We sell industrial robots from a catalogue to integrators who equip car-body, battery and foundry plants.
They ask for a heavy six-axis arm for whole underbodies and battery packs, which our present range can't lift.

1. It carries 800 kg, with the load's centre up to 260 mm in front of the tool flange and 300 mm off its axis. Reach is 2,800 mm from the first axis to the wrist's centre.
2. With that load, the first three axes reach at least 50°/s and the wrist axes 70°/s.
3. There is no dead sector round the base. The forearm also swings over the top to work behind it, with at least 230° of travel at the elbow. The tool tilts 105° and rolls 300° each way.
4. It returns to a point within ±0.1 mm.
5. It weighs at most 2,800 kg without its cabinet, as installers bring 3 t hoists.
6. It fits our bed plates: eight M24 bolts at (±435, ±302) and (±302, ±435) mm, and two 20 mm pins at (360, 360) and (-360, -360). The tool flange is ISO 9409-1-200-12-M16.
7. It runs from our existing cabinet: 400 V three-phase, one drive per axis, 24 V for brakes.
8. The body is sealed to IP65 and works in halls of up to 40 °C.
9. The load stays up when power fails. An overrun of any of the first three axes, at full speed and load, is stopped mechanically without breaking the structure. Whatever is used up can be renewed on site.
10. The wrist comes off on site as one unit.
11. We plan 600 a year, at a works cost of 60,000 euros or less without the cabinet.
12. We mill, turn, grind, laser cut, bend, weld, harden, plate, paint and assemble. We cut gears but can't grind their teeth. Foundries, forges, moulders, extruders and component dealers supply the rest.

## Design

## What 800 kg at 2.8 m asks for

With link and forearm stretched out level, the load's centre is up to 2.97 m from axis 2: 800 × 9.81 × 2.97 = 23 kNm. The arm's own weight brings this to about 37 kNm. Axis 3 sees about 15 kNm. At the wrist the load stands 600 mm ahead and 300 mm aside, so 800 × 9.81 × 0.67 = 5.3 kNm, or 5.45 with the tilting housing. Axis 6 sees 800 × 9.81 × 0.3 = 2.35 kNm.

The cabinet has one drive per axis, so each axis gets one motor.

## Two link halves and a window

| Choice | Option | Result at the brief's limits |
|---|---|---|
| Link | one-sided, one reducer per joint | axis 2 needs one reducer of about 11,000 Nm, whose bearings alone take the load's sideways moment |
| | parallelogram | its bars line up before 180°; the elbow needs 230° |
| | **two halves, a reducer in each** | 27.4 kNm; the arm swings between them |
| Help for axis 2 | none | 37 kNm against the motor's 21 |
| | coil springs | 24 kJ at 0.14 kJ/kg is 170 kg of wire |
| | **gas cylinders** | three 2.8 kg accumulators a side |
| Castings | aluminium | about 2.4 times the deflection at equal section |
| | **ductile iron** | stiff, and within the mass limit |

The links are 1,250 mm between axes. The forearm runs 1,035 mm along and 180 mm up to the wrist's centre. With axis 2 set 500 mm forward, that gives 2,800 mm.

Each half is a hollow box, 282 mm deep and 126 wide at mid-length, with 15 mm walls. The load alone bends each by about 9 kNm there, or some 15 MPa, so stiffness governs rather than strength.

The halves bow out to a window of about 490 mm, and the 408 mm counterweight passes through it. Its farthest corner swings at 809 mm from axis 3. The crossbar's top lies at 837 mm and its end plates' at 830, so it clears. Every 100 kg of counterweight, about 0.7 m behind the elbow, takes 0.7 kNm off axis 3.

## Gas pulls axis 2 back

Two cylinders pull on levers 214 mm behind axis 2. With bore 63 and rod 36 the ring area is 2,099 mm². At 158 bar each pulls 33 kN. With the link upright they pull almost through the axis. With it level they act at 208 mm and about 206 bar: 2 × 43 kN × 0.208 m = 18 kNm. The drive keeps 18.4 to 19 kNm.

A fast stroke in a hot hall may reach an estimated 350 bar, so accumulators and rupture discs are rated 450. At 450 bar the barrel's thinnest place, the coned end of its 77 mm pilot, sees about 270 MPa. The head screws still press it with about 100, which makes some 345 together. S355 yields at 355, so this end needs a closer sum or a stronger steel before release.

## What each axis needs and gets

All values are in kNm. The reducer column is for a mean speed of a quarter of the top speed.

| Axis | Needed | Motor × ratio × efficiency | Reducer, lasting | Brake holds |
|---|---|---|---|---|
| 1 | acceleration only | 10.2 | 13.9 | 29.9 |
| 2 | 18.4–19 | 21.0 | 27.4 | 61.7 |
| 3 | 15 | 21.0 | 19.2 | 61.7 |
| 4 | 5.45 | 6.1 | 6.1 | 9.8 |
| 5 | 5.45 | 5.9 | 5.8 | 9.4 |
| 6 | 2.35 | 2.9 | 2.85 | 4.6 |

Axis 2's brake holds the full 37 kNm even with both cylinders empty. Lifting at 60°/s takes 18.4 × 1.05 / 0.85 = 22.7 kW. The motor gives 26 kW for 10 s, and the whole 150° takes 2.5 s.

The cost aim limits the motors to two frame sizes: 56 Nm for axes 1 to 3 and 28 Nm for the wrist. A toothed cross shaft lets one motor drive both reducers of axis 2, and likewise of axis 3.

Axis 1's tapered roller bearings are rated for 85 kNm of tilt. An emergency stop brings an estimated 83. That loads the worst anchor with about 39 kN.

## A wrist that passes through a 256 mm bore

Two 140 mm motors side by side need 280 mm, but the wrist's spigot is 256. So only motor 6 sits on the wrist. Motors 4 and 5 sit behind the forearm and drive through toothed shafts.

Unground teeth move in hardening, so the spur gears are cut with 0.28 mm of backlash (0.22 on axis 1) and placed ahead of the reducers. The worst train is axis 6: two meshes on a 19 mm radius, behind 129:1, give 0.56 / 19 / 129 = 0.23 mrad, or 0.8 arcminutes.

Seventeen M10 screws join neck and axis 5, as the neck itself blocks the rest of the circle. At 43 kN each and a friction of 0.15 they hold 11.2 kNm, against a 9.2 peak. A 16 mm dowel backs them.

## Stopping an overrun

A fixed stop would leave a dead sector. Axis 1's dog therefore pushes a slider 65 mm either way, which allows ±185°. Behind it a steel tube, 58 × 4, folds by 46 mm at an estimated 180 kN, for 8.3 kJ. Friction takes about 2.5 kJ and the brake 6, so the three cover the estimated 14.5. For a new tube, a pin is pulled and the bar inside drawn out sideways.

Axes 2 and 3 have pairs of 30 mm tubes under polyurethane caps. For axis 2, two tubes × 90 kN × 27.5 mm take about 5 kJ. The brake takes 7.1 over the same 6.6°. About 9 kJ arrives. Axis 3's energy is still to be worked out. Each of these tubes comes off with one M8 screw.

## How the pieces are made

| Pieces | Material | Process, and what it asks |
|---|---|---|
| Base, column, links, arm, wrist housings | ductile iron | sand cast round cores; draft, 3 mm stock on seats only |
| Counterweight | cast iron | sand cast; bulk, so the cheaper iron serves |
| Gear and dome covers, converter box | aluminium A356 | cast over one core |
| Manifold, cylinder eye | cast steel | cast; one holds pressure, the other is welded |
| Gears, pinions | 16MnCr5 | turned, hobbed, case hardened |
| Shafts, pins, rods, tool flange | 42CrMo4 | turned; running seats ground |
| Crush tubes | S235 | turned, as the wall sets the folding force |
| Panels, brackets, tray | S235 | laser cut, at most one bend |
| Crossbar | stainless 304 | sawn tube with welded plates |

At 600 a year, patterns pay for themselves and hollow castings need no long welds. Motors, cycloidal reducers, mitre gears, bearings, seals and accumulators are bought.

## Cables through the turning joints

The set enters at the rear of the base, makes a free turn over a sheet tray and rises through a 90 mm sleeve in axis 1. Between the clamps in base and column, 1,720 mm share the twist: 185 / 1.72 = 108° per metre. It loops into the right link. The cables of motors 2 and 3 cross to the left link through the hollow crossbar. A conduit carries the rest over the elbow. All clamps are split, so they close on the finished set.

## Assembly and service

The column goes onto the base with reducer 1. Then follow motor 1, the shoulder reducers, the left link, the arm, the right link and the crossbar. The cables are laid before motors 2 and 3. The bench-built wrist, the rear motors, the counterweight and the balancers follow, and the tray and the wired socket panel close the base. The tray is screwed on from below, so it must be fitted while the base is off its bed plate.

Twenty-four M10×200 screws hold the wrist. Eight M8 keep its gear case shut once they are out. Motor 6's leads are unplugged and freed at a plate behind the forearm.

## Verdicts

| Target | Verdict |
|---|---|
| 800 kg at 2,800 mm | met by motors, reducers and brakes of axes 2, 3, 4 and 6; not shown at axis 5 (5.8 against 5.45 kNm, on an assumed efficiency and mean speed, to be measured) or in axis 1's bearings (85 against an estimated 83 in an emergency stop), which need the stronger reducer 1; the castings are to be load tested |
| Speeds | met: 84, 60 and 60°/s against 50; 90, 80 and 130°/s against 70 |
| Travel | met: ±185° at the base (180° closes the circle), 265° at the elbow (230°), ±120° tilt (105°), ±350° roll (300°) |
| ±0.1 mm | to be tested |
| 2,800 kg | met: about 2,400 kg as drawn, which leaves 400 for a heavier reducer 1 |
| Bed plate, tool flange | met: eight 26 mm holes and two 20 mm pin holes at the places given; twelve M16 on 200 mm |
| Cabinet | six motors, 400 V and 24 V brakes match; the buyer has yet to confirm that its drives give axes 2 and 3 41 A each, and 2.9 times that for a second |
| IP65, 40 °C | to be tested |
| Load held without power | met: every brake exceeds its load, at the closest by 61.7 to 37 kNm (axis 2, cylinders empty) |
| Overrun | not met for axis 2, whose hard stop overloads axis 1's bearings (143 against 85 kNm); the rest is to be tested, as the folding forces are estimates |
| Wrist as a unit | met: 24 screws and two leads free it |
| 60,000 euros | not costed, so bought parts and castings must be priced before release; served by two motor frames, cast structure, cheaper iron in the counterweight and unground gears |

One open miss, and known trade-offs:
- A hard stop of axis 2 may tilt axis 1's bearings with an estimated 143 kNm, well over their rating, and a main bearing that breaks could bring down the arm with 800 kg on it. Stiffer crush tubes would make that worse. Before release, reducer 1 needs main bearings and screw rings that bear at least 172 kNm in a single blow, a fifth over that estimate; this makes it larger, heavier and dearer, and base and column must be matched to it. None of this is in the model yet: it still has the main bearings rated for 85 kNm, with their screw rings, base and column.
- Axis 2 lifts its rated load at full reach only with both cylinders charged.
- Motor 6 can be reached only with the wrist off.

design.py (build123d, millimetres) builds the pieces and their assembly, and ends with product, the parts list, where each made piece names the folder of its shop programs. Its other words: bodies: what moves as one, the first standing still; joins: how the copies of a body hold; joints: a tree, each at 0 in the pose drawn; holds_by: the pair that keeps a setting, or hand, or load; loops: pins that close a linkage; couples: gears, screws, belts and cables; order: each copy with the way it comes from, and how far; show: about six seconds of the product at work; stands: false if it is held, hung or bolted down; mounted: what a wall, door or bench holds; yearly: how many are made in a year; spec: the ratings, loads, sizes and flows of such a product; drives: what moves each axis; tools: tool points with their payload; harnesses: wires and cables with their ends, holds and runs, cut to length. Part 1 of 6:

FILE: design.py
"""Six-axis industrial arm with a double link: 800 kg payload, 2800 mm reach."""

import functools
import math
from collections import namedtuple

from build123d import *


# ---------------------------------------------------------------- axes
A2_X, A2_Z = 500, 860
LINK = 1250
ARM_RISE, ARM_REACH = 180, 1035
FLANGE_X = 340
POSE = {"A1": -37, "A2": 62, "A3": -12, "A4": 5, "A5": -49, "A6": 27}  # from link upright, arm level
# The controller keeps these ranges. Buffers stand just beyond both ends of axes 1, 2, 3 and 5; those of axes 1, 2 and 3 have crush tubes behind them.
RANGE = {"A1": (-185, 185), "A2": (-40, 110), "A3": (-190, 75), "A4": (-350, 350), "A5": (-120, 120), "A6": (-350, 350)}
REDUCTION = {"A1": 48, "A2": 441, "A3": 441, "A4": 59, "A5": 85, "A6": 129}

# ---------------------------------------------------------------- general
STOCK = 3  # machining stock on castings
LEAD_IN = 0.5
EDGE_BREAK = 0.4  # on the cut edges that a hand meets; it is in the programs, and not drawn
TURNED_LEAD, MILLED_LEAD = (3, 1), (2.6, 1.5)  # length and depth of the cone that leads a seal in
RELIEF_R = 1  # DIN 76
# On the diameter: TIGHT is s6 from 30 to 60, PRESS is s6 below that and P7 round large outer rings, SNUG is m5 under larger bearings and N7 round outer rings, SEAT is m5 under small ones.
TIGHT, PRESS, SNUG, SEAT, PLAY = 0.06, 0.04, 0.02, 0.012, 0.06
SLIP = 0.01  # G6 round, or g5 in, a bearing ring that stands still under its load
SHIM = 1  # nominal; each is picked at assembly
DRAFT = 1.2
BACKLASH, SPLINE_PLAY = 0.02, 0.04  # in modules, on each of two mates
QUENCH_PLAY = 0.1  # a spur gear's teeth are hobbed so much thinner again, for 0.05 that each flank may move in hardening
GAUGE_REACH, GAUGE_STUD, GAUGE_GAP, NOTCH_DEPTH = 21, 10, 1.5, 3  # a zeroing cartridge's seat lies so far from the face that has its notch
PITCH = {3: 0.5, 4: 0.7, 5: 0.8, 6: 1, 8: 1.25, 10: 1.5, 12: 1.75, 16: 2, 20: 2.5}
DRILL_POINT = 140
LOCKED = ("M4x10", "M5x16", "M6x16", "M6x20", "M8x16", "M8x20", "M8x30", "M8x40", "M8x45", "M10x25", "M12x25", "M16x30")  # screws that turn, or clamp little
HIGH_TENSILE = ("M10x35", "M10x40", "M10x45", "M10x200", "M12x35", "M12x70", "M12x90", "M16x70")  # the screw rings of the reducers are class 10.9; M10 is drawn to 43 kN
X, Y, Z = Vector(1, 0, 0), Vector(0, 1, 0), Vector(0, 0, 1)
SIDES = (1, -1)  # left, right

# The spur gears run at 5.6 to 8.4 m/s at top speed, with 0.28 of backlash (0.22 on axis 1): under 0.8 arcminutes at a joint.
# They are hobbed, thinly case hardened and tumbled; the shop has no gear grinder for their flanks
Gear = namedtuple("Gear", "module teeth")
MAIN_SPLINE, WRIST_SPLINE = Gear(1.5, 20), Gear(1, 17)
A1_PINION, A1_WHEEL = Gear(3, 18), Gear(3, 80)
A4_PINION, A4_WHEEL = Gear(2, 18), Gear(2, 83)
A5_PINION, A5_WHEEL = Gear(2, 23), Gear(2, 71)
A6_PINION, A6_IDLER = Gear(2, 19), Gear(2, 61)  # a pinion on each side of the idler
Mitre = namedtuple("Mitre", "gear toe hub_d back bore tip key")  # from the apex: toe, the face behind the shim that sets the backlash, the tip of the shaft, the middle of the key
LARGE_MITRE, SMALL_MITRE = Mitre(Gear(3, 26), 29, 54, 66, 40, 27.5, 48.5), Mitre(Gear(2, 24), 17, 28, 44, 17, 19, 31.5)
KEYS = {17: (5, 5, 22), 40: (8, 5, 28), 60: (12, 8, 22)}  # DIN 6885 width, height, length by shaft; the walls of the hollow shafts take only small ones
CIRCLIPS = {20: (19, 24, 1.2), 40: (37.5, 46, 1.75)}  # DIN 471 groove, outside, thickness by shaft
BEARINGS = {"6003": (17, 35, 10), "6004": (20, 42, 12), "7203": (17, 40, 12), "NKIB 5903": (17, 30, 18), "61908": (40, 62, 12), "N 1912": (60, 85, 13), "SL04 5010": (50, 80, 40)}
WIDER_INSIDE = {"NKIB 5903": 2}  # this one takes thrust both ways; its split inner ring is so much wider than its outer one
SNAP_RING = (26.8, 31.4, 1.5)  # SB 30, in its groove: inside, outside, thickness
NEEDLE_BEARING, PINION_SEAL, CHEEK_SEAL = (25, 33, 16), (20, 35, 7), (60, 75, 8)
SHAFT_WASHER = (6.6, 22, 2)  # DIN 440

# ---------------------------------------------------------------- motors
Motor = namedtuple("Motor", "side length cap pilot circle screw collar guide shaft spline")
GUIDE_D, GUIDE_LENGTH = 20, 20  # the plain seat that centres a toothed sleeve
MAIN_MOTOR = Motor(180, 245, 20, 150, 215, 12, 45, 0, 84, MAIN_SPLINE)
WRIST_MOTOR = Motor(140, 255, 30, 110, 165, 10, 6, GUIDE_LENGTH, 51, WRIST_SPLINE)
MOTOR_FLANGE, MOTOR_PILOT = 10, 5
SOCKET_NOSE, MOTOR_SOCKETS = 26, {"M17": (21, 20), "M23": (28, 20), "M40": (42, 29)}  # diameter, height of its middle
# Each winding leaves a reserve of voltage at its axis's top speed. kW without end; amps at stall torque; then the power cable's mm2, diameter and plug
Winding = namedtuple("Winding", "rpm kw amps brake_amps mm2 cable plug")
WINDINGS = {"A1": Winding(3000, 10, 27, 1.5, 6, 14.5, "M23"), "Link": Winding(4500, 12, 41, 1.5, 16, 10, "M40"),
            "Rear": Winding(4500, 6.5, 21, 0.9, 4, 12.5, "M23"), "A6": Winding(3000, 5.5, 16, 0.9, 2.5, 10.8, "M23")}
SOCKET_TURN = {"A1": 90, "Link": -10, "Rear": 50, "A6": 180}  # the angled sockets swivel; 0 points to the flange

# ---------------------------------------------------------------- base
BASE_TOP, BASE_DECK, BASE_WALL = 377, 40, 20
FOOT_TOP, FOOT_RELIEF, FOOT_NOTCH = 30, 8, (66, 492)  # the notch in a foot: its width, and the radius at which it ends
FOOT_CORNER = [(420, 250), (474, 304), (304, 474), (250, 420)]
SOLE_INSIDE = [(148, 408), (170, 266), (266, 170), (408, 148)]  # each sole runs in under the walls of bell and box
ANCHOR_FAR, ANCHOR_NEAR, LOCATING_PIN = 435, 302, 360
ANCHOR_GRIP = FOOT_TOP + 3  # the anchor bolts are drawn down to the floor, without their ends in the bed plate
BELL = [(414, 29), (385, 35), (356, 50), (331, 77), (292, 148), (256, 249), (234, 367)]  # radius, height
BASE_COLLAR = 228
BELL_INSIDE = [(280, 40), (273, 90), (259, 148), (231, 249), (216, 322)]  # the wall swells to a ring at its foot, which takes the feet's bending
BOX_BLEND, BOX_EDGE = 50, 2
BOX_SILL, BOX_ARCH = (-358, 140, 50), 110  # inside, the box's walls swell to this x and y at this height, and open into the bell under an arch
BOX_REAR, BOX_HALF, BOX_TOP = -407, 195, 371
GROOVE_WIDTH, GROOVE_Y, GROOVE_FOOT = 50, 254, 187
FORK_PAD_X, FORK_PAD_Y, FORK_PAD_TOP = 132, 380, 47
STOP_REAR, STOP_WALL, STOP_FRONT, STOP_TOP, STOP_INSIDE, STOP_FLOOR = -332, -320, -241, 455, 167, 363
# An overrun at top speed with the rated load at full reach brings 14.5 kJ. The slider folds a steel tube by 46 at about 180 kN, which with its friction takes 10.8 kJ;
# the brake takes 6 over the same angle. Tube and buffer are then renewed. The buffer alone takes a knock at jogging speed, and the tube bears the drive's peak of 81 kN unharmed.
STOP_BAR_X, STOP_BAR_Z, STOP_BAR_D, STOP_BAR_PLAY, CRUSH_WALL, CRUSH_LENGTH = -279, 406, 50, 0.25, 4, 64
STOP_PIN, STOP_PIN_Y = (12, 90), 181  # it holds the bar against the slider's drag of 50 kN
SLIDER, SLIDER_LUG, SLIDER_FOOT, SLIDER_SHOULDER, SLIDER_TOP, SLIDER_STEP, SLIDER_TRAVEL = (70, 60), 30, 365, 438, 458, (20, 12), 65
PANEL_Z, PANEL_WIDTH, PANEL_HEIGHT, PANEL_THICK = 203, 370, 326, 3
PANEL_SCREWS = [(u, v) for u in (-172, 0, 172) for v in (-149, 0, 149) if u or v]
PANEL_WINDOW, PANEL_GASKET = (310, 264, 20), (4, 2.8)  # the gasket free and squeezed
SOCKET_SIZE, SOCKET_CUTOUT, SOCKET_HOLES = (90, 124), (71, 86), (65, 110)  # bulkhead housing of size 32B
HOOD_FLANGE, HOOD_DEPTH = 3, 72
POWER_SOCKET, DATA_SOCKET, EARTH_STUD = (-100, 58), (10, -25), (-10, -95)  # on the panel, seen from behind
# The panel carries the cables' lower clamp on a channel, so that it is wired on the bench and draws out 200 with them: their free turn gives the length
CHANNEL, CHANNEL_LENGTH, CHANNEL_TOP, BASE_CLAMP_X = (100, 40, 4), 235, 194, -186
BASE_EARTH = (-300, -40, BASE_TOP - BASE_DECK + 1)
DRAIN_ANGLE, DRAIN_D, DRAIN_Z, DRAIN_MOUTH, DRAIN_SEAL = 100, 10, 355, 241, (22, 1.5)  # axis 1's oil leaves through the deck to a plug outside
TRAY_D, TRAY_THICK, TRAY_CIRCLE, TRAY_LAP = 606, 3, 586, 6  # the cables' free turn glides on this sheet

# ---------------------------------------------------------------- axis 1
RING_D, RING_FOOT, RING_TOP = 526, 461, 534
NOTCHES, NOTCH_WIDTH, NOTCH_TOP = 20, 30, 506
RING_CIRCLE, A1_CARRIER_CIRCLE, A1_CARRIER_SCREWS = 500, 330, 18
A1_CASE_PILOT, A1_CARRIER_PILOT, PILOT_DEPTH = 460, 260, 6
A1_GEAR_Z, A1_GEAR_WIDTH = 505, 26
A1_MOTOR_X, A1_MOTOR_Z = A1_WHEEL.module * (A1_WHEEL.teeth + A1_PINION.teeth) / 2, 590
SLEEVE_D, SLEEVE_BORE, SLEEVE_RIM, SLEEVE_SEAL, CARRIER_BORE, A1_SEAL_Z = 100, 90, 116, 120, 104, 552
A1_NECK_R, A1_GAUGE_ANGLE, A1_GAUGE_Z = 231, 135, 410
DOG_X, DOG_Z, DOG_THICK, DOG_SCREW, DOG_TONGUE, DOG_SHOULDER = 266, 510, 25, 22, 44, 22

# ---------------------------------------------------------------- axes 2 and 3
# seat: half the width of the head; face: where the link lies on the carrier
Twin = namedtuple("Twin", "head_d seat face body_d pilot case_circle case_screws circle screws screw hub_d recess_d")
SHOULDER = Twin(424, 105, 172, 368, 350, 394, 24, 280, 28, 16, 372, 320)
ELBOW = Twin(364, 78, 150, 312, 296, 336, 24, 270, 32, 12, 348, 312)
CASE_FLANGE, CASE_SEAT, LINK_FLOOR, CARRIER_PILOT = 12, 22, 44, 200
INPUT_LENGTH, INPUT_SOCKET, COLLAR, HEAD_RIB = 112, 40, 10, 18
# Each end of a range has two crush tubes, each screwed down through its floor and capped by a buffer. The buffers take a knock at jogging speed.
# In an overrun the tubes fold outward while the brake holds the motor back. Tubes and buffers are then renewed.
STOP_GAP = 0.5  # degrees from the end of a range to the buffers
STOPS = {axis: (RANGE[axis][0] - STOP_GAP, RANGE[axis][1] + STOP_GAP) for axis in ("A2", "A3")}
CUP_D, CUP_FLOOR, CUP_HOLE, CUPS = 30, 4, 9, {"A2": (3, 45), "A3": (2.5, 26)}  # wall and length of a crush tube
BUFFER_CROWN, BUFFER_GRIP = 6, 0.5  # a buffer stands so far over its tube, and its bore is so much smaller
BUFFERS = {"A2 buffer": (50, 26), "Crush tube buffer": (40, 16)}  # diameter, height
STOP_HEIGHT = {axis: length + BUFFER_CROWN for axis, (_, length) in CUPS.items()}

# ---------------------------------------------------------------- column
COLUMN_SIDE = [(-452, 858), (-205, 640, 60), (-190, 560), (280, 560, 80), (480, 640), (480, 1040), (270, 1040), (-440, 948)]
COLUMN_ROOM = [(-372, 900), (-372, 872, 40), (-390, 834, 12), (-186, 652, 40), (-172, A1_MOTOR_Z + STOCK), (300, A1_MOTOR_Z + STOCK), (470, 661), (470, 1018), (278, 1018), (-340, 938, 20)]  # it reaches in under the pivot tube
COLUMN_HALF, COLUMN_TAPER, COLUMN_WALL = 186, 0.125, 20
DOME = [(263, 567), (245, 592), (208, 615), (150, 632)]
RIM_REAR, RIM_FRONT, RIM_HALF, RIM_Z, RIM_SLOPE = -326, 262, 150, 1030, 5
SCOOP_R, LUG_SWEEP_R, LUG_SWEEP_END = 232, 292, -62
PIVOT_X, PIVOT_Z, PIVOT_HALF, PIVOT_TUBE = -417, 896, 252, 118
BUFFER_R, BUFFER_Y = 240, 136
CHIN_FOOT, CHIN_STEP, CHIN_STEP_Y = 618, 19, 110  # the chin's ends step back for the crush tubes
LEDGE_Z, LEDGE_Y, LEDGE_SCREWS_X = 1000, 116, (70, 170)
COLUMN_CLAMP = (235, -166, 625)
HEAD_PLUG_ANGLE, LEVEL_PLUG_ANGLE = 20, 62
COLUMN_TAB_X, COLUMN_TAB_TOP = -103, 563
COLUMN_BOSSES = [(-335, 237, 808), (-280, 230, 760), (-215, 222, 702)]  # accessory bosses on the left flank
A2_GAUGE_R, A2_NOTCH_Y = 245, 117

# ---------------------------------------------------------------- link: z, half depth, inner y, outer y, outer bevel across and deep, inner bevel
LINK_ROWS = [(0, 186, 178, 296, 10, 8, 7), (90, 181, 186, 326, 30, 22, 9), (190, 171, 204, 384, 70, 58, 14), (300, 160, 228, 389, 62, 52, 20),
             (450, 149, 244, 386, 56, 48, 22), (620, 141, 246, 372, 52, 44, 22), (800, 140, 238, 351, 52, 40, 22), (985, 154, 222, 329, 52, 36, 18),
             (1100, 167, 208, 312, 36, 24, 12), (1180, 172, 180, 295, 16, 12, 8), (LINK, 174, 160, 281, 9, 8, 7)]
LINK_ENDS = ((178, 256), (158, 244))  # inner and outer y at the tips of the hubs
LINK_ROOM = [(100, 84, 262, 360, 24, 24, 20), (190, 92, 256, 362, 26, 26, 20), (300, 140, 244, 372, 52, 44, 16), (450, 134, 259, 371, 50, 42, 16),
             (620, 126, 261, 357, 46, 38, 16), (800, 125, 253, 336, 46, 34, 16), (985, 130, 235, 312, 42, 28, 14), (1080, 72, 226, 300, 16, 14, 14),
             (1150, 66, 224, 298, 16, 14, 14)]
LINK_CORNER_ROOMS = [([(-150, 90), (150, 90), (138, 268, 12), (-138, 268, 12)], 238, 305), ([(-200, 112, 6), (-70, 96), (-70, 240), (-118, 240, 8)], 242, 346),
                     ([(-126, 1000, 8), (126, 1000, 8), (146, 1170), (-146, 1170)], 240, 280)]
LINK_BEVEL_ROOM = ([(60, 296), (136, 296), (136, 320, 8), (101, 348, 8), (60, 348)], 140, 256)  # section, from and to z: it keeps the wall even under the front bevel
LEVER_X, LEVER_Z, LEVER_R, LEVER_INNER, LEVER_OUTER, LEVER_GAP = -214, 10, 72, 216, 380, 82
PIN_HEAD_D, EYE_FLOAT = 64, 0.5  # the rod eye floats so far each way, between a machined boss and the head of its pin
LINK_POCKETS = [(290, 380, 356), (985, 319, 296)]  # z, floor, face of the clamp inside
LINK_BOSSES = [(43, 465, 394, 1), (31, 785, 364, -1)]  # x, z, top, the way the tail points
RIGHT_BOSSES = [(0, 575, 387), *((u * 31, z, top) for z, top in ((645, 380), (700, 375)) for u in SIDES)]  # x, z, top: for a dress pack
BAR_X, BAR_Z, BAR_HALF, BAR_TUBE, BAR_PLATE, BAR_SCREW = 0, 380, 160, (84, 66, 3, 18), (114, 80, 5), (49, 30)
BAR_END = BAR_HALF - SHIM - BAR_PLATE[2]
STOP_LUG_ANGLE, TAIL_BUFFER_R, ELBOW_LUG_Z, ELBOW_LUG_Y = 31, 256, LINK - 208, (156, 226)
GAUGE_LUGS = [(0, 117, 216, 246), (LINK, 95, 204, 222)]  # z of the hub, angle, radius, y
A3_GAUGE_R, A3_NOTCH_Y, A3_ZERO = 212, 187, 12  # axis 3 is zeroed at this angle
WING_REAR, WING_FOOT, WING_TOP, WING_BUFFER_X, WING_BUFFER_Y = 190, 8, 46, 205, 172
CLAMP_WIDTH, CLAMP_HEIGHT, CLAMP_LENGTH, CLAMP_SCREW, CLAMP_SEAT = 80, 56, 26, 31, 34
CLAMPS = {"Bundle clamp": 45.5, "Column conduit clamp": 45.5, "Conduit clamp": 42, "Cable clamp": 25}  # bore; a rubber star in the conduit's end passes the grip on to the cables
CLIPS, CLIP_BAND = {"Arm cable clip": (42, 26), "Rear cable clip": (29, 19)}, 4  # bore, height of its middle

# ---------------------------------------------------------------- arm: x, right y, left y, bottom, top, fullness
ARM_REAR, ARM_FRONT, ARM_WALL, ARM_BORE = -277, 545, 13, 256
ARM_ROWS = [(ARM_REAR - STOCK, -178, 204, 56, 304, 7), (-130, -180, 204, 44, 313, 5), (20, -180, 202, 28, 322, 3.6), (250, -174, 186, 8, 334, 2.5), (505, -164, 164, 16, 344, 2)]
ARM_COLLAR = [(160, 495), (168, 501), (168, 512), (162, ARM_FRONT + STOCK)]
ARM_ARCH = [(185, ELBOW.seat + STOCK), (185, 122), (238, 150), (250, 215)]  # radius about axis 3, y
LEAD_GUARD = [(-200, 20), (205, 20), (150, 262, 20), (-110, 262, 20)]  # two ribs keep the leads of motor 6 off the connecting shafts
ARM_BARS = [(21, 182), (357, 140)]  # x, length
ARM_BAR_TOP = 354
WEIGHT_BOLTS = [(-321, 26), (-304, -60), (-278, -143)]
WEIGHT_SIDE = [(-639, 279, 17), (-724, 271, 28), (-778, 60, 500), (-799, -171, 38), (-626, -201, 17)]
WEIGHT_RIGHT, WEIGHT_LEFT = -170, 238  # the left flank is drawn in to clear the link
WEIGHT_WEB = [(-660, 76), (-288, 52), (-272, -55, 200), (-226, -172), (-660, -192)]
WEB_THICK, WEB_HOLE = 54, (-512, -36, 124)
WEB_Y = -ELBOW.seat - WEB_THICK
WEIGHT_ROOM = [(-752, -140, 14), (-668, -150, 14), (-678, 232, 6), (-698, 232, 6)]  # cored from below to keep the walls thin enough
WEB_ROOM = [(-450, -111), (-450, -99), (-609, -99, 190), (-662, 170), (-690, 170), (-690, -111)]
ARM_CLAMP, ARM_BRACKET_Y, ARM_BRACKET_Z = (270, -262, 242), -182, 206
ARM_CLIP, REAR_CLIP, REAR_CLIP_LEAN = (-17, -194, 288), (-255, -201, 165), -32
INTERFACE_Y, INTERFACE_Z, INTERFACE_SCREW = 30, 98, 43
A6_SOCKETS, A6_SOCKET_NOSE, A6_SOCKET_TAIL = {"power": (25, 17, -11), "resolver": (20, -17, 13)}, 22, 16  # thread and place on the connecting plate
SHEET, BEND_R = 4, 5

# ---------------------------------------------------------------- wrist, along the arm from axis 3
PLATE_REAR, PLATE_FRONT, BODY_FRONT, A4_FLANGE, A4_FACE = 539, 580, 690, 725, 800
WRIST_CIRCLE, WRIST_SCREWS, NECK_CIRCLE, NECK_FLANGE = 282, 24, 214, 20
SHAFT_RISE = 34
A4_SHAFT_Y = math.sqrt((A4_PINION.teeth + A4_WHEEL.teeth) ** 2 - SHAFT_RISE**2)
A5_SHAFT_Y = -math.sqrt((A5_PINION.teeth + A5_WHEEL.teeth) ** 2 - SHAFT_RISE**2)
PINION_REAR, SPLINE_LENGTH, WRIST_PILOT, A4_PILOT = 481, 25, 130, 220
CHIP_ROOM_D, CHIP_ROOM = 20.5, 10  # the broach runs out in this recess behind a blind spline; a pinion's tip reaches through it and seats on its turned wall
PINION_SPLINE = SPLINE_LENGTH + CHIP_ROOM
CASE_SCREWS, CASE_SCREW_SUNK = 4, 10  # they keep the gear case shut while the wrist is off the arm
PINION_SEAT = 32
# The room behind each toothed sleeve scatters by 1.2 at worst. It is gauged before the motor goes on, and a pack of shims brings the wave spring to 4 +-0.1.
# The sleeve can then give 2.5 before the spring is solid.
SPRING_GAP, SPRING_SHIM = 4, (GUIDE_D + 0.1, 28, 1.5)
WAVE_SPRING, WAVE_TURNS, WAVES, WAVE_PRESS = (GUIDE_D + 0.5, 27, 0.33), 4, 3.5, 0.15  # inside, outside, thickness; waves to a turn; how far the crests are drawn into their seats
A5_SLEEVE_FLANGE, A5_SLEEVE_CIRCLE, RING_FLOAT = (61, 4), 52, 0.1  # the flange seats before the sleeve's end meets the ball bearing
CONNECTING_REAR, COUPLING_REAR = (face + WRIST_MOTOR.collar + SPRING_GAP + SPRING_SHIM[2] for face in (ARM_REAR, PLATE_REAR))
CONNECTING_D, CONNECTING_BORE, CONNECTING_LENGTH = 30, 15, PINION_REAR + PINION_SPLINE + GUIDE_LENGTH - CONNECTING_REAR
# from the wrist's centre
NECK_REAR = A4_FACE - ARM_REACH
NECK_ROWS = [(-218, 92, 92), (-180, 74, 78), (-140, 57, 65), (-100, 48, 58), (-30, 48, 58)]  # x, half width, half height
BARREL_D, BARREL_END, NECK_NOSE, NECK_CAP = 132, -96, 68, 100
BARREL_FLARE, NECK_BLEND, DISC_BLEND = 214, 18, 3  # the barrel flares into the disc; the neck runs into the barrel in a wide blend, and that into the disc's back
SLEEVE_SEAT, SLEEVE_COLLAR, PULLER_CIRCLE = 54, 2, 50
A4_GAUGE_R, A4_GAUGE_ANGLE, A5_GAUGE_Y, A6_GAUGE_X = 123, 210, 75, 309  # axis 5 is zeroed at -90
HOLDER_X, HOLDER_SIZE, HOLDER_SCREWS_X = 162, (30, 10, 158), (175, 205)
BRIDGE_SLOPE, A5_BUFFER_AT, TILT_PLUG_Y = ((121, 50), (200, 104)), 0.4, 52  # the buffers and the oil plug stand at this share of the slope
DISC_D, DISC_BACK, A5_FACE, DISC_CIRCLE = 232, 62, 82, 204
DISC_ANGLES = range(-120, 121, 15)
SEAT_RISE, SEAT_WIDTH, SEAT_RUN_OUT = 1, 18, 6  # the neck's screws seat on raised, milled bands, which run on by so many degrees
A5_DOWEL, A5_DOWEL_X = (16, 28), -90
DOWEL_SLOT = (A5_DOWEL[0] + 1, A5_DOWEL[0] + PRESS, A5_DOWEL[1] / 2 + 1)  # the pilot centres, so the dowel is free along the radius in the carrier
# A post stands through the back of reducers 5 and 6, under the input shaft, while the mitre gear is pressed on. An end cap then shuts the way.
ANVIL_WAY, END_CAP, A5_CROWN = {"A5": 50, "A6": 29}, {"A5": (62, 10), "A6": (32, 7)}, 65
THICK_CHEEK, THIN_CHEEK, CHEEK_D, GEAR_FLOOR = (86, 135), (-100, -150), 286, -122
A5_PILOT, A5_CIRCLE, A5_SCREWS, A5_END, DOME_TOP, DOME_CIRCLE = 240, 262, 24, 165, 212, 216
BRIDGE_FRONT, BRIDGE_HALF, A6_PILOT, A6_FLANGE, A6_FACE = 245, 120, 180, 265, 300
A6_CIRCLE, A6_ANGLES = 250, [q + a for q in (45, 135, 225, 315) for a in (-15, -5, 5, 15)]
OVAL_X, OVAL_LENGTH, OVAL_HEIGHT, OVAL_THICK, OVAL_WALL = 75, 298, 196, 20, 18
OVAL_BAND = (270, 66, 1.5)
COVER_GASKET, LID_GASKET = (1, 0.8), (2, 1.4)  # free and squeezed
OVAL_SCREWS = [(-65, 0), (215, 0)] + [(x, s * z) for x, z in ((-43, 63), (20, 89), (130, 89), (199, 64)) for s in SIDES]
IDLER_X, IDLER_STUB = A6_PINION.teeth + A6_IDLER.teeth, 20
SIDE_SHAFT_X = 2 * IDLER_X
TOOL_CIRCLE, TOOL_RECESS, TOOL_RECESS_DEPTH = 200, 125, 12  # ISO 9409-1-200-12-M16
FLANGE_SCREWS = [(86 if k % 2 else 75, group + 15 * k) for group in (15, 135, 255) for k in range(6)]  # radius, angle

# ---------------------------------------------------------------- balancer, along its rod from the rear pin
BALANCER_Y, BALANCER_BORE, BALANCER_TUBE, ROD_D, PIN_D = 295, 63, 80, 36, 50
EYE_R, EYE_WIDTH, EYE_NECK, EYE_NECK_D, BREATHER = 62, 78, 72, 98, (54, 51)
ROD_EYE_R, ROD_EYE_WIDTH, ROD_EYE_NECK = 52, 54, 92
MANIFOLD_X, MANIFOLD_THICK, GLAND_D, GLAND_CIRCLE, GLAND_SCREWS, BARREL_SEAT = 428, 40, 112, 96, 10, 4
BARREL_LENGTH, BARREL_PILOT, BARREL_THREAD, BARREL_RELIEF, FLANGE_GAP = MANIFOLD_X - EYE_NECK + 2 * BARREL_SEAT, 77, 26, 18, 3
FACE_GROOVE, GUIDE_STRIP, FINE_PITCH = (68, 74, 1.5), (1.5, 9.5), 2
ACCUMULATOR_UP, ACCUMULATOR_DOWN = 108, -130
RETAINER_SCREWS = (-42, -14, 14, 42)

# ---------------------------------------------------------------- converter box
CONVERTER_X, CONVERTER_SIZE, CONVERTER_WALL = 126, (170, 204, 62), 6
BOARD_X, BOARD_Z, BOARD_SIZE, BOARD_SCREW = 26, 20, (96, 172, 1.6), (28, 81)
GLAND_PITCH, GLAND_Z = 22, 27
SOCKET_PITCH, SOCKET_COLUMNS = 3, [4] * 6 + [5]  # Micro-Fit 3.0, two rows; the data plug brings 24 V, and is too wide for a resolver's socket
BRACKET_X, BRACKET_DROP = CLAMP_HEIGHT / 2, 190

# ---------------------------------------------------------------- turned pieces: (diameter, length) from z = 0, outside and inside; grooves (root, z, width)
# cones (diameter, z of the edge, the way along z into the metal) lead seals in; reliefs are the steps that have round corners
Turned = namedtuple("Turned", "outside inside grooves cones reliefs", defaults=((), (), (), ()))
STOP_BAR = Turned([(STOP_BAR_D - STOP_BAR_PLAY, 2 * BOX_HALF)])
CRUSH_TUBE = Turned([(STOP_BAR_D + 2 * CRUSH_WALL, CRUSH_LENGTH)], [(STOP_BAR_D, CRUSH_LENGTH)])  # centred by the bar, it folds outward
CRUSH_CUPS = {axis: Turned([(CUP_D, length)], [(CUP_HOLE, CUP_FLOOR), (CUP_D - 2 * wall, length - CUP_FLOOR)]) for axis, (wall, length) in CUPS.items()}
CABLE_SLEEVE = Turned([(SLEEVE_RIM - 2, 5), (CARRIER_BORE + TIGHT, 42), (SLEEVE_D, 200)], [(SLEEVE_BORE, 247)], [(CARRIER_BORE - 4.8, 14, 4)],
                      [(SLEEVE_D, 247, -1), (SLEEVE_BORE, 0, 1), (SLEEVE_BORE, 247, -1)])
A1_PINION_BLANK = Turned([(60, 28), (44, 12)], [(27, 40)])
END_WASHER = Turned([(40, 4)], [(9, 4)])
SHOULDER_SHAFT, ELBOW_SHAFT = (Turned([(33, 38), (26, 2 * (t.face - INPUT_LENGTH + INPUT_SOCKET) - 77), (33, 38)]) for t in (SHOULDER, ELBOW))
CIRCLIP_GROOVE, PINION_CONE = (CIRCLIPS[20][0], PLATE_FRONT - PINION_SEAT - PINION_REAR - 1.3, 1.3), (GUIDE_D + SEAT, PINION_SPLINE + 8, 1)
A4_PINION_SHAFT = Turned([(19, PINION_SPLINE), (14, 8), (GUIDE_D + SEAT, 36), (NEEDLE_BEARING[0], 56), (40, 26)], grooves=[CIRCLIP_GROOVE], cones=[PINION_CONE])
A5_PINION_SHAFT = Turned([(19, PINION_SPLINE), (14, 8), (GUIDE_D + SEAT, 36), (NEEDLE_BEARING[0], 26), (50, 24)], grooves=[CIRCLIP_GROOVE], cones=[PINION_CONE])
# The long sleeve is pressed into the plate, well behind its needle bearing. The short one has its bearing inside the plate, so it slides in and is screwed on.
A4_PINION_SLEEVE = Turned([(42 + SLIP + TIGHT, 54)], [(37, 2), (30, 36), (NEEDLE_BEARING[1] - SEAT, 16)])
A5_PINION_SLEEVE = Turned([(42 - SLIP, 16 - RING_FLOAT), A5_SLEEVE_FLANGE, (42, 2)], [(37, 2 - RING_FLOAT), (30, 4), (NEEDLE_BEARING[1] - SEAT, 16)])
A4_WHEEL_BLANK = Turned([(170, 22), (84, 8)], [(60, 30)])
A5_WHEEL_BLANK = Turned([(47, 2), (58, 5), (146, 22)], [(40, 29)])
A5_TUBE = Turned([(40 + SNUG, 41), (43, 348), (40 + SNUG, 50.5)], [(28, 62), (26, 341), (30 - SEAT, 36.5)], [(CIRCLIPS[40][0], 436, 1.85), (SNAP_RING[1], 421, SNAP_RING[2] + 0.1)])
A6_SHAFT = Turned([(19, SPLINE_LENGTH), (14, 10), (20, 345), (17 + SEAT, 45)])
GUIDE_BORE = (GUIDE_D + PRESS, GUIDE_LENGTH)
COUPLING_LENGTH = 77 - SPRING_SHIM[2]
A6_COUPLING = Turned([(26, COUPLING_LENGTH)], [GUIDE_BORE, (CONNECTING_BORE, COUPLING_LENGTH - GUIDE_LENGTH)])
CONNECTING_SPLINES = [(z, z + SPLINE_LENGTH) for z in (GUIDE_LENGTH, CONNECTING_LENGTH - GUIDE_LENGTH - SPLINE_LENGTH)]
CHIP_ROOMS = [(CHIP_ROOM_D, z, CHIP_ROOM) for z in (CONNECTING_SPLINES[0][1], CONNECTING_SPLINES[1][0] - CHIP_ROOM)]
CONNECTING_SHAFT = Turned([(CONNECTING_D, CONNECTING_LENGTH)], [GUIDE_BORE, (CONNECTING_BORE, CONNECTING_LENGTH - 2 * GUIDE_LENGTH), GUIDE_BORE],
                          [(23.2, z, 2.7) for z in (3, CONNECTING_LENGTH - 5.7)] + CHIP_ROOMS)  # O-rings keep the grease in its splines
# The sleeve is relieved over its inner bearing, so that the housing's grip doesn't reach that raceway; the relieved end leads it in.
BEARING_SLEEVE = Turned([(66, SLEEVE_COLLAR), (60 + SNUG, BARREL_END - GEAR_FLOOR), (SLEEVE_SEAT + PRESS, 34), (SLEEVE_SEAT - 1, 18)],
                        [(40 - SEAT, 12 + SLEEVE_COLLAR), (35, 54), (40 - SEAT, 12)], cones=[(60 + SNUG, SLEEVE_COLLAR + BARREL_END - GEAR_FLOOR, -1)])
BEARING_SPACER = Turned(*([(d, BEARING_SLEEVE.inside[1][1])] for d in (23, 17.2)))  # takes the end screw's force; ground to its pair of bearings for 0.2 kN of preload
A6_PINION_SHAFT = Turned([(42, 20), (22, 6), (17 + SEAT, 103)])
IDLER_BLANK = Turned([(126, 22)], [(35 - SEAT, 10), (31, 2), (35 - SEAT, 10)])
IDLER_PIN = Turned([(17 - SLIP, 22.2), (23, 6), (IDLER_STUB + PRESS, 19)])
TOOL_FLANGE = Turned([(232, 22), (250, 18)], [(WRIST_PILOT, PILOT_DEPTH), (40, 22), (TOOL_RECESS, TOOL_RECESS_DEPTH)])
# The barrel's bore is relieved under the weld at its dry end, where the piston doesn't go; its other end is threaded for a flange.
BARREL = Turned([(BALANCER_TUBE, BARREL_LENGTH - 6), (BARREL_PILOT - PLAY, 6)], [(BALANCER_BORE + 1, BARREL_RELIEF), (BALANCER_BORE, BARREL_LENGTH - BARREL_RELIEF)], cones=[(BALANCER_BORE, BARREL_LENGTH, -1)])
BARREL_FLANGE = Turned([(GLAND_D, 20)], [(BALANCER_TUBE, 20)])
PISTON = Turned([(BALANCER_BORE - 0.3, 28), (52, 12)], [(27, 30), (ROD_D + PLAY, 10)],
                [(53, 4, 8), (ROD_D + 4, 34, 3.4), (BALANCER_BORE - 2 * GUIDE_STRIP[0], 15, GUIDE_STRIP[1] + 0.2)])  # seal groove to ISO 5597
PISTON_ROD = Turned([(27, 25), (23.8, 5), (ROD_D, 496), (23.8, 5), (27, 27)], cones=[(ROD_D, 30, 1)], reliefs=(1, 3))
ROD_GLAND = Turned([(BALANCER_BORE - PLAY, 8), (GLAND_D, 12), (60, 26)], [(ROD_D + 0.3, 46)],
                   [(ROD_D + 2 * GUIDE_STRIP[0], 8, GUIDE_STRIP[1] + 0.2), (44, 25, 6.3), (44, 38, 5)])  # grooves to ISO 5597 and ISO 6195
REAR_PIN = Turned([(PIN_D + TIGHT, 70), (60, 23), (PIN_D, 39.5)])
PIN_CAP = Turned([(60, 20), (108, 6)])
LEVER_PIN = Turned([(PIN_D - 0.04, 86 + EYE_FLOAT), (PIN_HEAD_D - 0.04, 57 - EYE_FLOAT)])
THRUST_RING = Turned(*([(d, 8)] for d in (60, PIN_D + 0.2)))

# ================================================================ modelling helpers
def plane(at, up, x=None):
    """A plane through a point; unless told, its x lies along X, or along Y if it faces that way."""
    up = Vector(up).normalized()
    x = Vector(x) if x is not None else Y if abs(up.X) > 1e-6 else X
    return Plane(Vector(at), x - up * x.dot(up), up)


def on(at, up=Z, x=None, spin=0):
    return plane(at, up, x).location * Rot(0, 0, spin)


def flank(y):
    """The side view's plane at y: its coordinates are x and z."""
    return Plane.XZ.offset(-y)


def polar(r, angle):
    return r * math.cos(math.radians(angle)), r * math.sin(math.radians(angle))


def leaning(angle):
    """The direction that leans forward from upright by an angle."""
    return Z.rotate(Axis.Y, angle)


def circle_of(at, up, d, angles, start=0):
    """Points on a hole circle: so many evenly spaced, or at the angles listed."""
    if isinstance(angles, int):
        angles = [start + 360 * k / angles for k in range(angles)]
    return [plane(at, up).from_local_coords(polar(d / 2, a)) for a in angles]


def outline(points, where=Plane.XY):
    """A closed sketch through corners (u, v) or (u, v, radius)."""
    with BuildSketch() as sketch:
        with BuildLine():
            Polyline([p[:2] for p in points], close=True)
        make_face()
        for u, v, radius in (p for p in points if len(p) == 3):
            fillet(sketch.vertices().sort_by_distance((u, v, 0))[0], radius)
    return where * sketch.sketch


def oblong(width, height, radius, where=Plane.XY):
    with BuildSketch() as sketch:
        if 2 * radius >= min(width, height):
            SlotOverall(max(width, height), min(width, height), rotation=90 * (height > width))
        else:
            RectangleRounded(width, height, radius)
    return where * sketch.sketch


def drum(at, up, d, length, mode=Mode.ADD):
    with Locations(plane(at, up)):
        Cylinder(d / 2, length, align=(Align.CENTER, Align.CENTER, Align.MIN), mode=mode)


def block(at, up, width, height, length, radius=6, mode=Mode.ADD, taper=0):
    extrude(oblong(width, height, radius, plane(at, up)), length, dir=up, taper=taper, mode=mode)


def drafted(sketch, up, length, mode=Mode.ADD):
    """Carries a sketch away from the parting, with draft."""
    face = sketch.face()
    extrude(face if face.normal_at().dot(up) > 0 else -face, length, taper=DRAFT, mode=mode)


def slab(points, y0, y1, mode=Mode.ADD):
    """A side outline, carried from y0 to y1."""
    extrude(outline(points, flank(min(y0, y1))), abs(y1 - y0), dir=Y, mode=mode)


def spun(points, at=(0, 0, 0), up=Z, mode=Mode.ADD):
    """Revolves corners (radius, height) about the line through a point."""
    base = plane(at, up)
    revolve(outline(points, Plane(base.origin, base.x_dir, -base.y_dir)), Axis(base.origin, base.z_dir), mode=mode)


def hexagon(across, z=0):
    return outline([polar(across / math.sqrt(3), 60 * k) for k in range(6)], Plane.XY.offset(z))


def length_of(turned):
    return sum(length for _, length in turned.outside)


def contour(steps, way, stock=None):
    """Corners (radius, z) of stepped diameters with a lead-in on each free edge; way is 1 outside and -1 inside, stock is given by step."""
    points, z = [], 0
    for k, (d, length) in enumerate(steps):
        first, last = (not 0 <= n < len(steps) or way * (d - steps[n][0]) > 2 * LEAD_IN for n in (k - 1, k + 1))
        foot, size = d / 2 - way * LEAD_IN, LEAD_IN + (stock[k] if stock else 0)
        points += [(foot, z), (foot + way * size, z + size)] if first else [(foot + way * size, z)]
        z += length
        points += [(foot + way * size, z - size), (foot, z)] if last else [(foot + way * size, z)]
    return points


def diameter_at(steps, z):
    for d, length in steps:
        if z < length:
            return d
        z -= length
    return 0


def groove_mouth(turned, root, z):
    return min(diameter_at(turned.outside, z), diameter_at(turned.inside, z), key=lambda d: abs(d - root))


def groove_middle(turned, k):
    _, z, width = turned.grooves[k]
    return z + width / 2


def turn(turned):
    """Revolves a turned piece about Z, and cuts its cones and grooves."""
    inside = contour(turned.inside, -1) or [(0, 0), (0, length_of(turned))]
    roots = [turned.outside[k][0] / 2 for k in turned.reliefs]
    spun([(*p, RELIEF_R) if any(math.isclose(p[0], r) for r in roots) else p for p in contour(turned.outside, 1)] + inside[::-1])
    for d, z, into in turned.cones:
        depth = TURNED_LEAD[1] * (1 if d in dict(turned.outside) else -1)
        spun([(d / 2 - depth, z), (d / 2 + depth, z), (d / 2 + depth, z + 2 * into * TURNED_LEAD[0])], mode=Mode.SUBTRACT)
    for root, z, width in turned.grooves:
        mouth = groove_mouth(turned, root, z)
        spun([(root / 2, z), (mouth / 2, z), (mouth / 2, z + width), (root / 2, z + width)], mode=Mode.SUBTRACT)


# ---------------------------------------------------------------- machined features: each starts at "at" and goes down against "up"
Cut = namedtuple("Cut", "kind name at up d depth cored pitch drilled size", defaults=(0, 0, 0, None))


def bore(name, at, up, d, depth, cored=None):
    """A round seat; the casting leaves stock on its wall, unless the cored diameter is given."""
    return [Cut("bore", name, Vector(at), up, d, depth, d - 2 * STOCK if cored is None else cored)]


def seal_bore(name, at, up, d, depth):
    """A seat that an O-ring enters."""
    return [cut._replace(size=MILLED_LEAD) for cut in bore(name, at, up, d, depth)]


def facing(name, at, up, d, cored=0, depth=STOCK):
    """A round face, finished at the point given."""
    return [Cut("face", name, Vector(at) + up * depth, up, d, depth, cored)]


def pad(name, at, up, width, height, radius=11, depth=STOCK):
    """An oblong face or pocket, finished at the point given."""
    return [Cut("pad", name, Vector(at) + up * depth, up, 2 * radius, depth, size=(width, height))]


def back_facing(name, at, up, circle, half_angle=180):
    """The top of a band on a hole circle, finished at the point given by a disc cutter that reaches round the flange from its other side."""
    return [Cut("back", name, Vector(at), -up, circle + 2 * SEAT_WIDTH, STOCK + 1, circle - SEAT_WIDTH - 4, size=half_angle)]


def seat_band(cut):
    """The band for a back facing, as cast."""
    inner = cut.cored / 2 + 2
    where = plane(cut.at, -cut.up).location * Rot(0, 0, -cut.size) * Rot(90, 0, 0)
    section = outline([(inner - 1, -SEAT_RISE), (inner + SEAT_WIDTH + 1, -SEAT_RISE), (inner + SEAT_WIDTH, STOCK), (inner, STOCK)], Plane(where))
    revolve(section, Axis(cut.at, -cut.up), 2 * cut.size)


def holes(name, spots, up, d, depth):
    return [Cut("drill", name, Vector(at), up, d, depth) for at in spots]


def spot_faces(name, spots, up, d, depth):
    """Flat seats for heads, finished at the points given."""
    return [Cut("spot", name, Vector(at) + up * depth, up, d, depth) for at in spots]


def reamed(name, spots, up, d, depth, beyond=2):
    return [Cut("ream", name, Vector(at), up, d, depth, d - 0.3, drilled=depth + beyond) for at in spots]


def tapped(name, spots, up, d, depth, pitch=None, drilled=None):
    pitch = pitch or PITCH[d]
    return [Cut("tap", name, Vector(at), up, d, depth, round(d - pitch, 1), pitch, drilled or depth + 3 * pitch) for at in spots]


def clamp_screws(at, across):
    return [Vector(at) + across * s * CLAMP_SCREW for s in SIDES]


def oil_hole(at, up, drilled):
    return tapped("oil hole", [at], up, 18, 14, 1.5, drilled)


def gauge_thread(at, up, wall=14):
    return tapped("gauge thread", [at], up, 8, wall + 3, drilled=wall + 3)


def gauge_notch(at, up, along):
    """The V groove, so far to each side, into which a cartridge's pin is pressed."""
    return [Cut("notch", "zeroing notch", Vector(at), up, 2 * NOTCH_DEPTH, NOTCH_DEPTH, size=along)]


def end_thread(z, up=Z):
    """For the screw and washer that hold what sits on a shaft's end."""
    return tapped("end thread", [(0, 0, z)], up, 6, 16)


def cutter(cut):
    """The room that a feature takes out."""
    where, r, core = plane(cut.at, cut.up), cut.d / 2, cut.cored / 2
    point = 1 / math.tan(math.radians(DRILL_POINT / 2))
    if cut.kind == "pad":
        return Solid.extrude(oblong(*cut.size, r, where).face(), cut.up * -cut.depth)
    if cut.kind == "spigot":
        ring = [(core - LEAD_IN, 0, 0), (r, 0, 0), (r, 0, -cut.depth), (core, 0, -cut.depth), (core, 0, -LEAD_IN)]
        return where * Solid.revolve(Face(Wire.make_polygon(ring)), 360, Axis.Z)
    if cut.kind == "notch":
        end, across = cut.at + cut.size, cut.up.cross(cut.size).normalized() * r
        vee = Face(Wire.make_polygon([end - across, end + across, end - cut.up * cut.depth]))
        return Solid.extrude(vee, cut.size * -2).fuse(*(Solid.make_cone(r, 0, cut.depth, Plane(cut.at + cut.size * s, across, -cut.up)) for s in SIDES))
    if cut.kind == "back":
        band = [(core, 0, 0), (r, 0, 0), (r, 0, -cut.depth), (core, 0, -cut.depth)]
        return where.location * Rot(0, 0, -cut.size) * Solid.revolve(Face(Wire.make_polygon(band)), 2 * cut.size, Axis.Z)
    if cut.kind == "groove":
        return Solid.extrude(Face(Wire.make_circle(r, where), [Wire.make_circle(core, where)]), cut.up * -cut.depth)
    if cut.kind in ("tap", "ream"):
        corners = [(r, 0), (r, -cut.depth), (core, -cut.depth), (core, -cut.drilled), (0, -cut.drilled - core * point * (cut.cored <= 25))]
    elif cut.kind == "bore":
        length, depth = cut.size or (LEAD_IN, LEAD_IN)
        corners = [(r + depth, 0), (r, -length), (r, -cut.depth), (0, -cut.depth)]
    else:
        corners = [(r, 0), (r, -cut.depth), (0, -cut.depth - r * point * (cut.kind == "drill"))]
    return where * Solid.revolve(Face(Wire.make_polygon([(u, 0, v) for u, v in [(0, 0), *corners]])), 360, Axis.Z)


def machine(cuts):
    for name in dict.fromkeys((cut.name, cut.kind) for cut in cuts):
        add([cutter(cut) for cut in cuts if (cut.name, cut.kind) == name], mode=Mode.SUBTRACT)


def threads(cuts):
    return [{"male": False, "d": c.d, "pitch": c.pitch, "from": c.at, "to": c.at - c.up * c.depth} for c in cuts if c.kind == "tap"]


def stud_thread(d, length, pitch=None):
    return [{"male": True, "d": d, "pitch": pitch or PITCH[d], "from": [0, 0, 0], "to": [0, 0, -length]}]


# ---------------------------------------------------------------- teeth and keys
def tooth_flank(module, teeth, thinner, taller=0):
    """Radius and half angle of an involute tooth: at its root, and at the foot, middle and tip of its flank."""
    pitch_r, angle = module * teeth / 2, math.radians(20)
    base_r, root_r, tip_r = pitch_r * math.cos(angle), pitch_r - 1.25 * module, pitch_r + module + taller
    foot_r = max(base_r, root_r + 0.2 * module)

    def half(r):
        roll = math.acos(min(base_r / r, 1))
        return math.degrees((math.pi * module / 2 - thinner) / (2 * pitch_r) + math.tan(angle) - angle - math.tan(roll) + roll)

    return [(r, half(r)) for r in (root_r, foot_r, (2 * foot_r + tip_r) / 3, tip_r)]


def thinning(gear):
    return gear.module * SPLINE_PLAY if gear in (MAIN_SPLINE, WRIST_SPLINE) else gear.module * BACKLASH + QUENCH_PLAY * (gear != A1_WHEEL)


def toothed(gear, z):
    """A gear's outline, with a tooth on +X. Its tips stand a little over the blank, which gives them their size."""
    rows = tooth_flank(*gear, thinning(gear), 0.1)
    edges, step = [], 360 / gear.teeth
    for k in range(gear.teeth):
        rise, fall = ([(*polar(r, k * step + way * a), z) for r, a in rows] for way in (-1, 1))
        edges += [Edge.make_line(*rise[:2]), Edge.make_three_point_arc(*rise[1:]), Edge.make_line(rise[3], fall[3]), Edge.make_three_point_arc(*fall[:0:-1]),
                  Edge.make_line(fall[1], fall[0]), Edge.make_line(fall[0], (*polar(rows[0][0], (k + 1) * step - rows[0][1]), z))]
    return Wire(edges)


def hob(gear, z0, z1):
    """Cuts the gaps between the teeth from a blank."""
    rim = Wire.make_circle(gear.module * (gear.teeth + 4) / 2, Plane.XY.offset(z0))
    extrude(Face(rim, [toothed(gear, z0)]), z1 - z0, dir=Z, mode=Mode.SUBTRACT)


def spline_corners(gear):
    """The section of the broach for a toothed bore."""
    rows = tooth_flank(*gear, -thinning(gear), 0.15)[1:]
    rows = [(gear.module * (gear.teeth - 2.5) / 2, rows[0][1]), *rows]
    return [polar(r, 360 * k / gear.teeth + way * a) for k in range(gear.teeth) for way in (-1, 1) for r, a in rows[::-way]]


def broach_spline(gear, z0, z1):
    extrude(outline(spline_corners(gear), Plane.XY.offset(z0)), z1 - z0, dir=Z, mode=Mode.SUBTRACT)


def keyway_reach(d):
    return d / 2 + 0.4 * KEYS[d][1] + 0.2


def broach_keyway(d, z0, z1):
    with Locations((0, 0, z0)):
        Box(keyway_reach(d), KEYS[d][0], z1 - z0, align=(Align.MIN, Align.CENTER, Align.MIN), mode=Mode.SUBTRACT)


def key_floor(d):
    return d / 2 - 0.6 * KEYS[d][1]


def key_seat(d, z):
    width, height, length = KEYS[d]
    return pad("key seat", (key_floor(d), 0, z), X, width, length, width / 2, 0.6 * height + 0.5)


# ---------------------------------------------------------------- lofted bodies
def even(rows, count):
    """Rows at even steps, on curves that pass through the given ones and never overshoot them."""
    steps = [math.hypot(b[0] - a[0], b[1] - a[1]) for a, b in zip(rows, rows[1:])]
    rates = [[(v - u) / h for u, v in zip(a, b)] for a, b, h in zip(rows, rows[1:], steps)]
    slopes = [rates[0], *([2 * p * q / (p + q) if p * q > 0 else 0 for p, q in zip(a, b)] for a, b in zip(rates, rates[1:])), rates[-1]]
    out = []
    for i in range(count):
        s, k = i * sum(steps) / (count - 1), 0
        while k < len(steps) - 1 and s > steps[k]:
            s, k = s - steps[k], k + 1
        t, h = s / steps[k], steps[k]
        out.append([(1 + 2 * t) * (1 - t) ** 2 * a + t * (1 - t) ** 2 * h * p + t * t * (3 - 2 * t) * b + t * t * (t - 1) * h * q
                    for a, b, p, q in zip(rows[k], rows[k + 1], slopes[k], slopes[k + 1])])
    return out


def link_section(z, half, inner, outer, across, deep, bevel):
    """An eight-sided section with blended corners."""
    right = [(half - bevel, inner), (half, inner + bevel), (half, outer - deep), (half - across, outer)]
    corners = [Vector(x, y, z) for x, y in right + [(-x, y) for x, y in right[::-1]]]
    blends = [0.5 * bevel] * 2 + [2 + 0.2 * deep] * 4 + [0.5 * bevel] * 2
    ends = [[c + (corners[(k + way) % 8] - c).normalized() * blends[k] for way in (-1, 1)] for k, c in enumerate(corners)]
    return Face(Wire([e for k in range(8) for e in (Edge.make_bezier(ends[k][0], corners[k], ends[k][1]), Edge.make_line(ends[k][1], ends[(k + 1) % 8][0]))]))


def arm_section(x, right, left, bottom, top, fullness, wall=0):
    """A section between an ellipse (fullness 2) and a rectangle."""
    swell = lambda angle: sum(abs(c) ** fullness for c in polar(1, angle)) ** (-1 / fullness)
    points = [Vector(x, (left + right) / 2 + ((left - right) / 2 - wall) * u, (top + bottom) / 2 + ((top - bottom) / 2 - wall) * v)
              for u, v in (polar(swell(angle), angle) for angle in range(-85, 275, 10))]
    return Face(Wire([Edge.make_spline(points, periodic=True, parameters=list(range(len(points) + 1)))]))


def oval(inset, y):
    """The outline of the thin cheek and its cover."""
    rear, front, half = OVAL_X - OVAL_LENGTH / 2 + inset, OVAL_X + OVAL_LENGTH / 2 - inset, OVAL_HEIGHT / 2 - inset
    return outline([(rear, -half, 90 - inset), (front, -half, 78 - inset), (front, half, 78 - inset), (rear, half, 90 - inset)], flank(y))


# ================================================================ base
ANCHORS = [(sx * a, sy * b, FOOT_TOP - 1) for a, b in ((ANCHOR_FAR, ANCHOR_NEAR), (ANCHOR_NEAR, ANCHOR_FAR)) for sx in SIDES for sy in SIDES]
FORK_PADS = [(sx * FORK_PAD_X, sy * FORK_PAD_Y, FORK_PAD_TOP) for sx in SIDES for sy in SIDES]
PANEL = plane((BOX_REAR, 0, PANEL_Z), -X, -Y)
DECK_SCREWS = circle_of((0, 0, BASE_TOP - BASE_DECK + 1), Z, A1_CARRIER_CIRCLE, A1_CARRIER_SCREWS, 10)
BASE_CLAMP = Vector(BASE_CLAMP_X, -POWER_SOCKET[0], CHANNEL_TOP)
DRAIN_WAY = X.rotate(Axis.Z, DRAIN_ANGLE)
DRAIN_PORT, DRAIN_PLUG = DRAIN_WAY * A1_CARRIER_CIRCLE / 2 + Z * BASE_TOP, DRAIN_WAY * DRAIN_MOUTH + Z * DRAIN_Z
TRAY_SCREWS = circle_of((0, 0, FOOT_RELIEF), Z, TRAY_CIRCLE, 5)
A1_GAUGE_WAY = X.rotate(Axis.Z, A1_GAUGE_ANGLE)
A1_NOTCH = A1_GAUGE_WAY * A1_NECK_R + Z * A1_GAUGE_Z
A1_GAUGE = (A1_NOTCH + A1_GAUGE_WAY * GAUGE_REACH, A1_GAUGE_WAY)
BASE_CUTS = [
    *(c for sx in SIDES for sy in SIDES for c in pad("foot", (sx * 320, sy * 320, 0), -Z, 360, 360, 41)),
    *spot_faces("seats of the carrier and earth screws", [*DECK_SCREWS, BASE_EARTH], -Z, 30, 3),
    *tapped("earth thread", [BASE_EARTH], -Z, 8, 18),
    *tapped("tray threads", TRAY_SCREWS, -Z, 4, 10),
    *facing("deck", (0, 0, BASE_TOP), Z, 472, 80),
    *bore("carrier pilot", (0, 0, BASE_TOP), Z, A1_CARRIER_PILOT, PILOT_DEPTH, SLEEVE_BORE),
    *bore("sleeve seat", (0, 0, BASE_TOP - PILOT_DEPTH), Z, SLEEVE_RIM, 5, SLEEVE_BORE),
    *holes("carrier screws", [(p.X, p.Y, BASE_TOP) for p in DECK_SCREWS], Z, 17.5, BASE_DECK + 1),
    *spot_faces("seat of the drain's O-ring", [DRAIN_PORT - Z * DRAIN_SEAL[1]], Z, *DRAIN_SEAL),
    *holes("drain port", [DRAIN_PORT], Z, DRAIN_D + 2, BASE_TOP - DRAIN_Z + 6),
    *oil_hole(DRAIN_PLUG, DRAIN_WAY, 19),
    *holes("drain passage", [DRAIN_PLUG], DRAIN_WAY, DRAIN_D, DRAIN_MOUTH - A1_CARRIER_CIRCLE / 2),
    *reamed("locating holes", [(s * LOCATING_PIN, s * LOCATING_PIN, FOOT_TOP) for s in SIDES], Z, 20, FOOT_TOP - FOOT_RELIEF + 1),
    *spot_faces("anchor seats", ANCHORS, Z, 46, 2),
    *spot_faces("anchor holes", [(x, y, -0.5) for x, y, _ in ANCHORS], Z, 26, FOOT_TOP),
    *tapped("fork pocket threads", FORK_PADS, Z, 16, FORK_PAD_TOP - FOOT_RELIEF + 4),
    *tapped("panel threads", [PANEL.from_local_coords(p) for p in PANEL_SCREWS], -X, 6, 15),
    *reamed("stop pin hole", [(STOP_BAR_X, STOP_PIN_Y, STOP_TOP)], Z, STOP_PIN[0], STOP_PIN[1] + 1, 0.1),
    *(c for s in SIDES for c in spot_faces("stop bar seat", [(STOP_BAR_X, s * STOP_INSIDE, STOP_BAR_Z)], Y * s, STOP_BAR_D, BOX_HALF - STOP_INSIDE)),
    *gauge_thread(*A1_GAUGE),
]


def base_room():
    deck, (sill_x, sill_y, sill_z) = BASE_TOP - BASE_DECK, BOX_SILL
    with BuildPart() as room:
        with BuildSketch(Plane.XZ):
            with BuildLine():
                wall = Spline(BELL_INSIDE)
                cove = TangentArc(wall @ 1, ((wall @ 1).X - 14, deck), tangent=wall % 1)
                Polyline(cove @ 1, (0, deck), (0, -10), ((wall @ 0).X + 2, -10), wall @ 0)
            make_face()
        revolve(axis=Axis.Z)
        rear, wide = BOX_REAR + BASE_WALL + 2, BOX_HALF - BASE_WALL
        halves = {x: [(sill_y, -10), (sill_y, sill_z), (wide, sill_z + 100), (wide, deck, arch)] for x, arch in ((rear, 24), (STOP_BAR_X, BOX_ARCH), (-60, BOX_ARCH))}
        loft([outline(half + [(-y, *rest) for y, *rest in half[::-1]], Plane.YZ.offset(x)) for x, half in halves.items()], ruled=True)
        slab([(rear - 1, -20), (sill_x, -20), (sill_x, sill_z + 16, 10), (rear - 1, sill_z + 20)], -BOX_HALF, BOX_HALF, Mode.SUBTRACT)
        for s in SIDES:
            block((0, s * (GROOVE_Y + 30), GROOVE_FOOT - 20), Z, GROOVE_WIDTH + 36, 146, 200, 42, Mode.SUBTRACT)
    return room.part


def connector_box():
    """Its sides run into the foot plate in wide coves, which beside the panel reach back to the plate's edge."""
    sunk, edge, toe = FOOT_TOP - 0.5, 0.5 - FOOT_CORNER[0][0], BOX_HALF + BOX_BLEND + 10
    half = [(toe, sunk - 2), (toe, sunk), (BOX_HALF + 8.5, sunk, BOX_BLEND), (BOX_HALF + 1, BOX_TOP)]
    with BuildPart() as box:
        extrude(outline(half + [(-y, *rest) for y, *rest in half[::-1]], Plane.YZ.offset(edge)), -90 - edge, dir=X)
        slab([(edge - 5, sunk - 2), (edge, sunk - 2), (edge + 1, 60), (BOX_REAR, 150), (BOX_REAR, BOX_TOP), (edge - 5, BOX_TOP)], -toe, toe, Mode.SUBTRACT)
        fillet([e for e in box.edges() if e.center().Z > 150 and e.center().X < BOX_REAR + 1], BOX_EDGE)
        block(PANEL.origin + Z * 10, -X, PANEL_WIDTH + 6, PANEL_HEIGHT + 26, 20, 11, Mode.SUBTRACT)
    return box.part
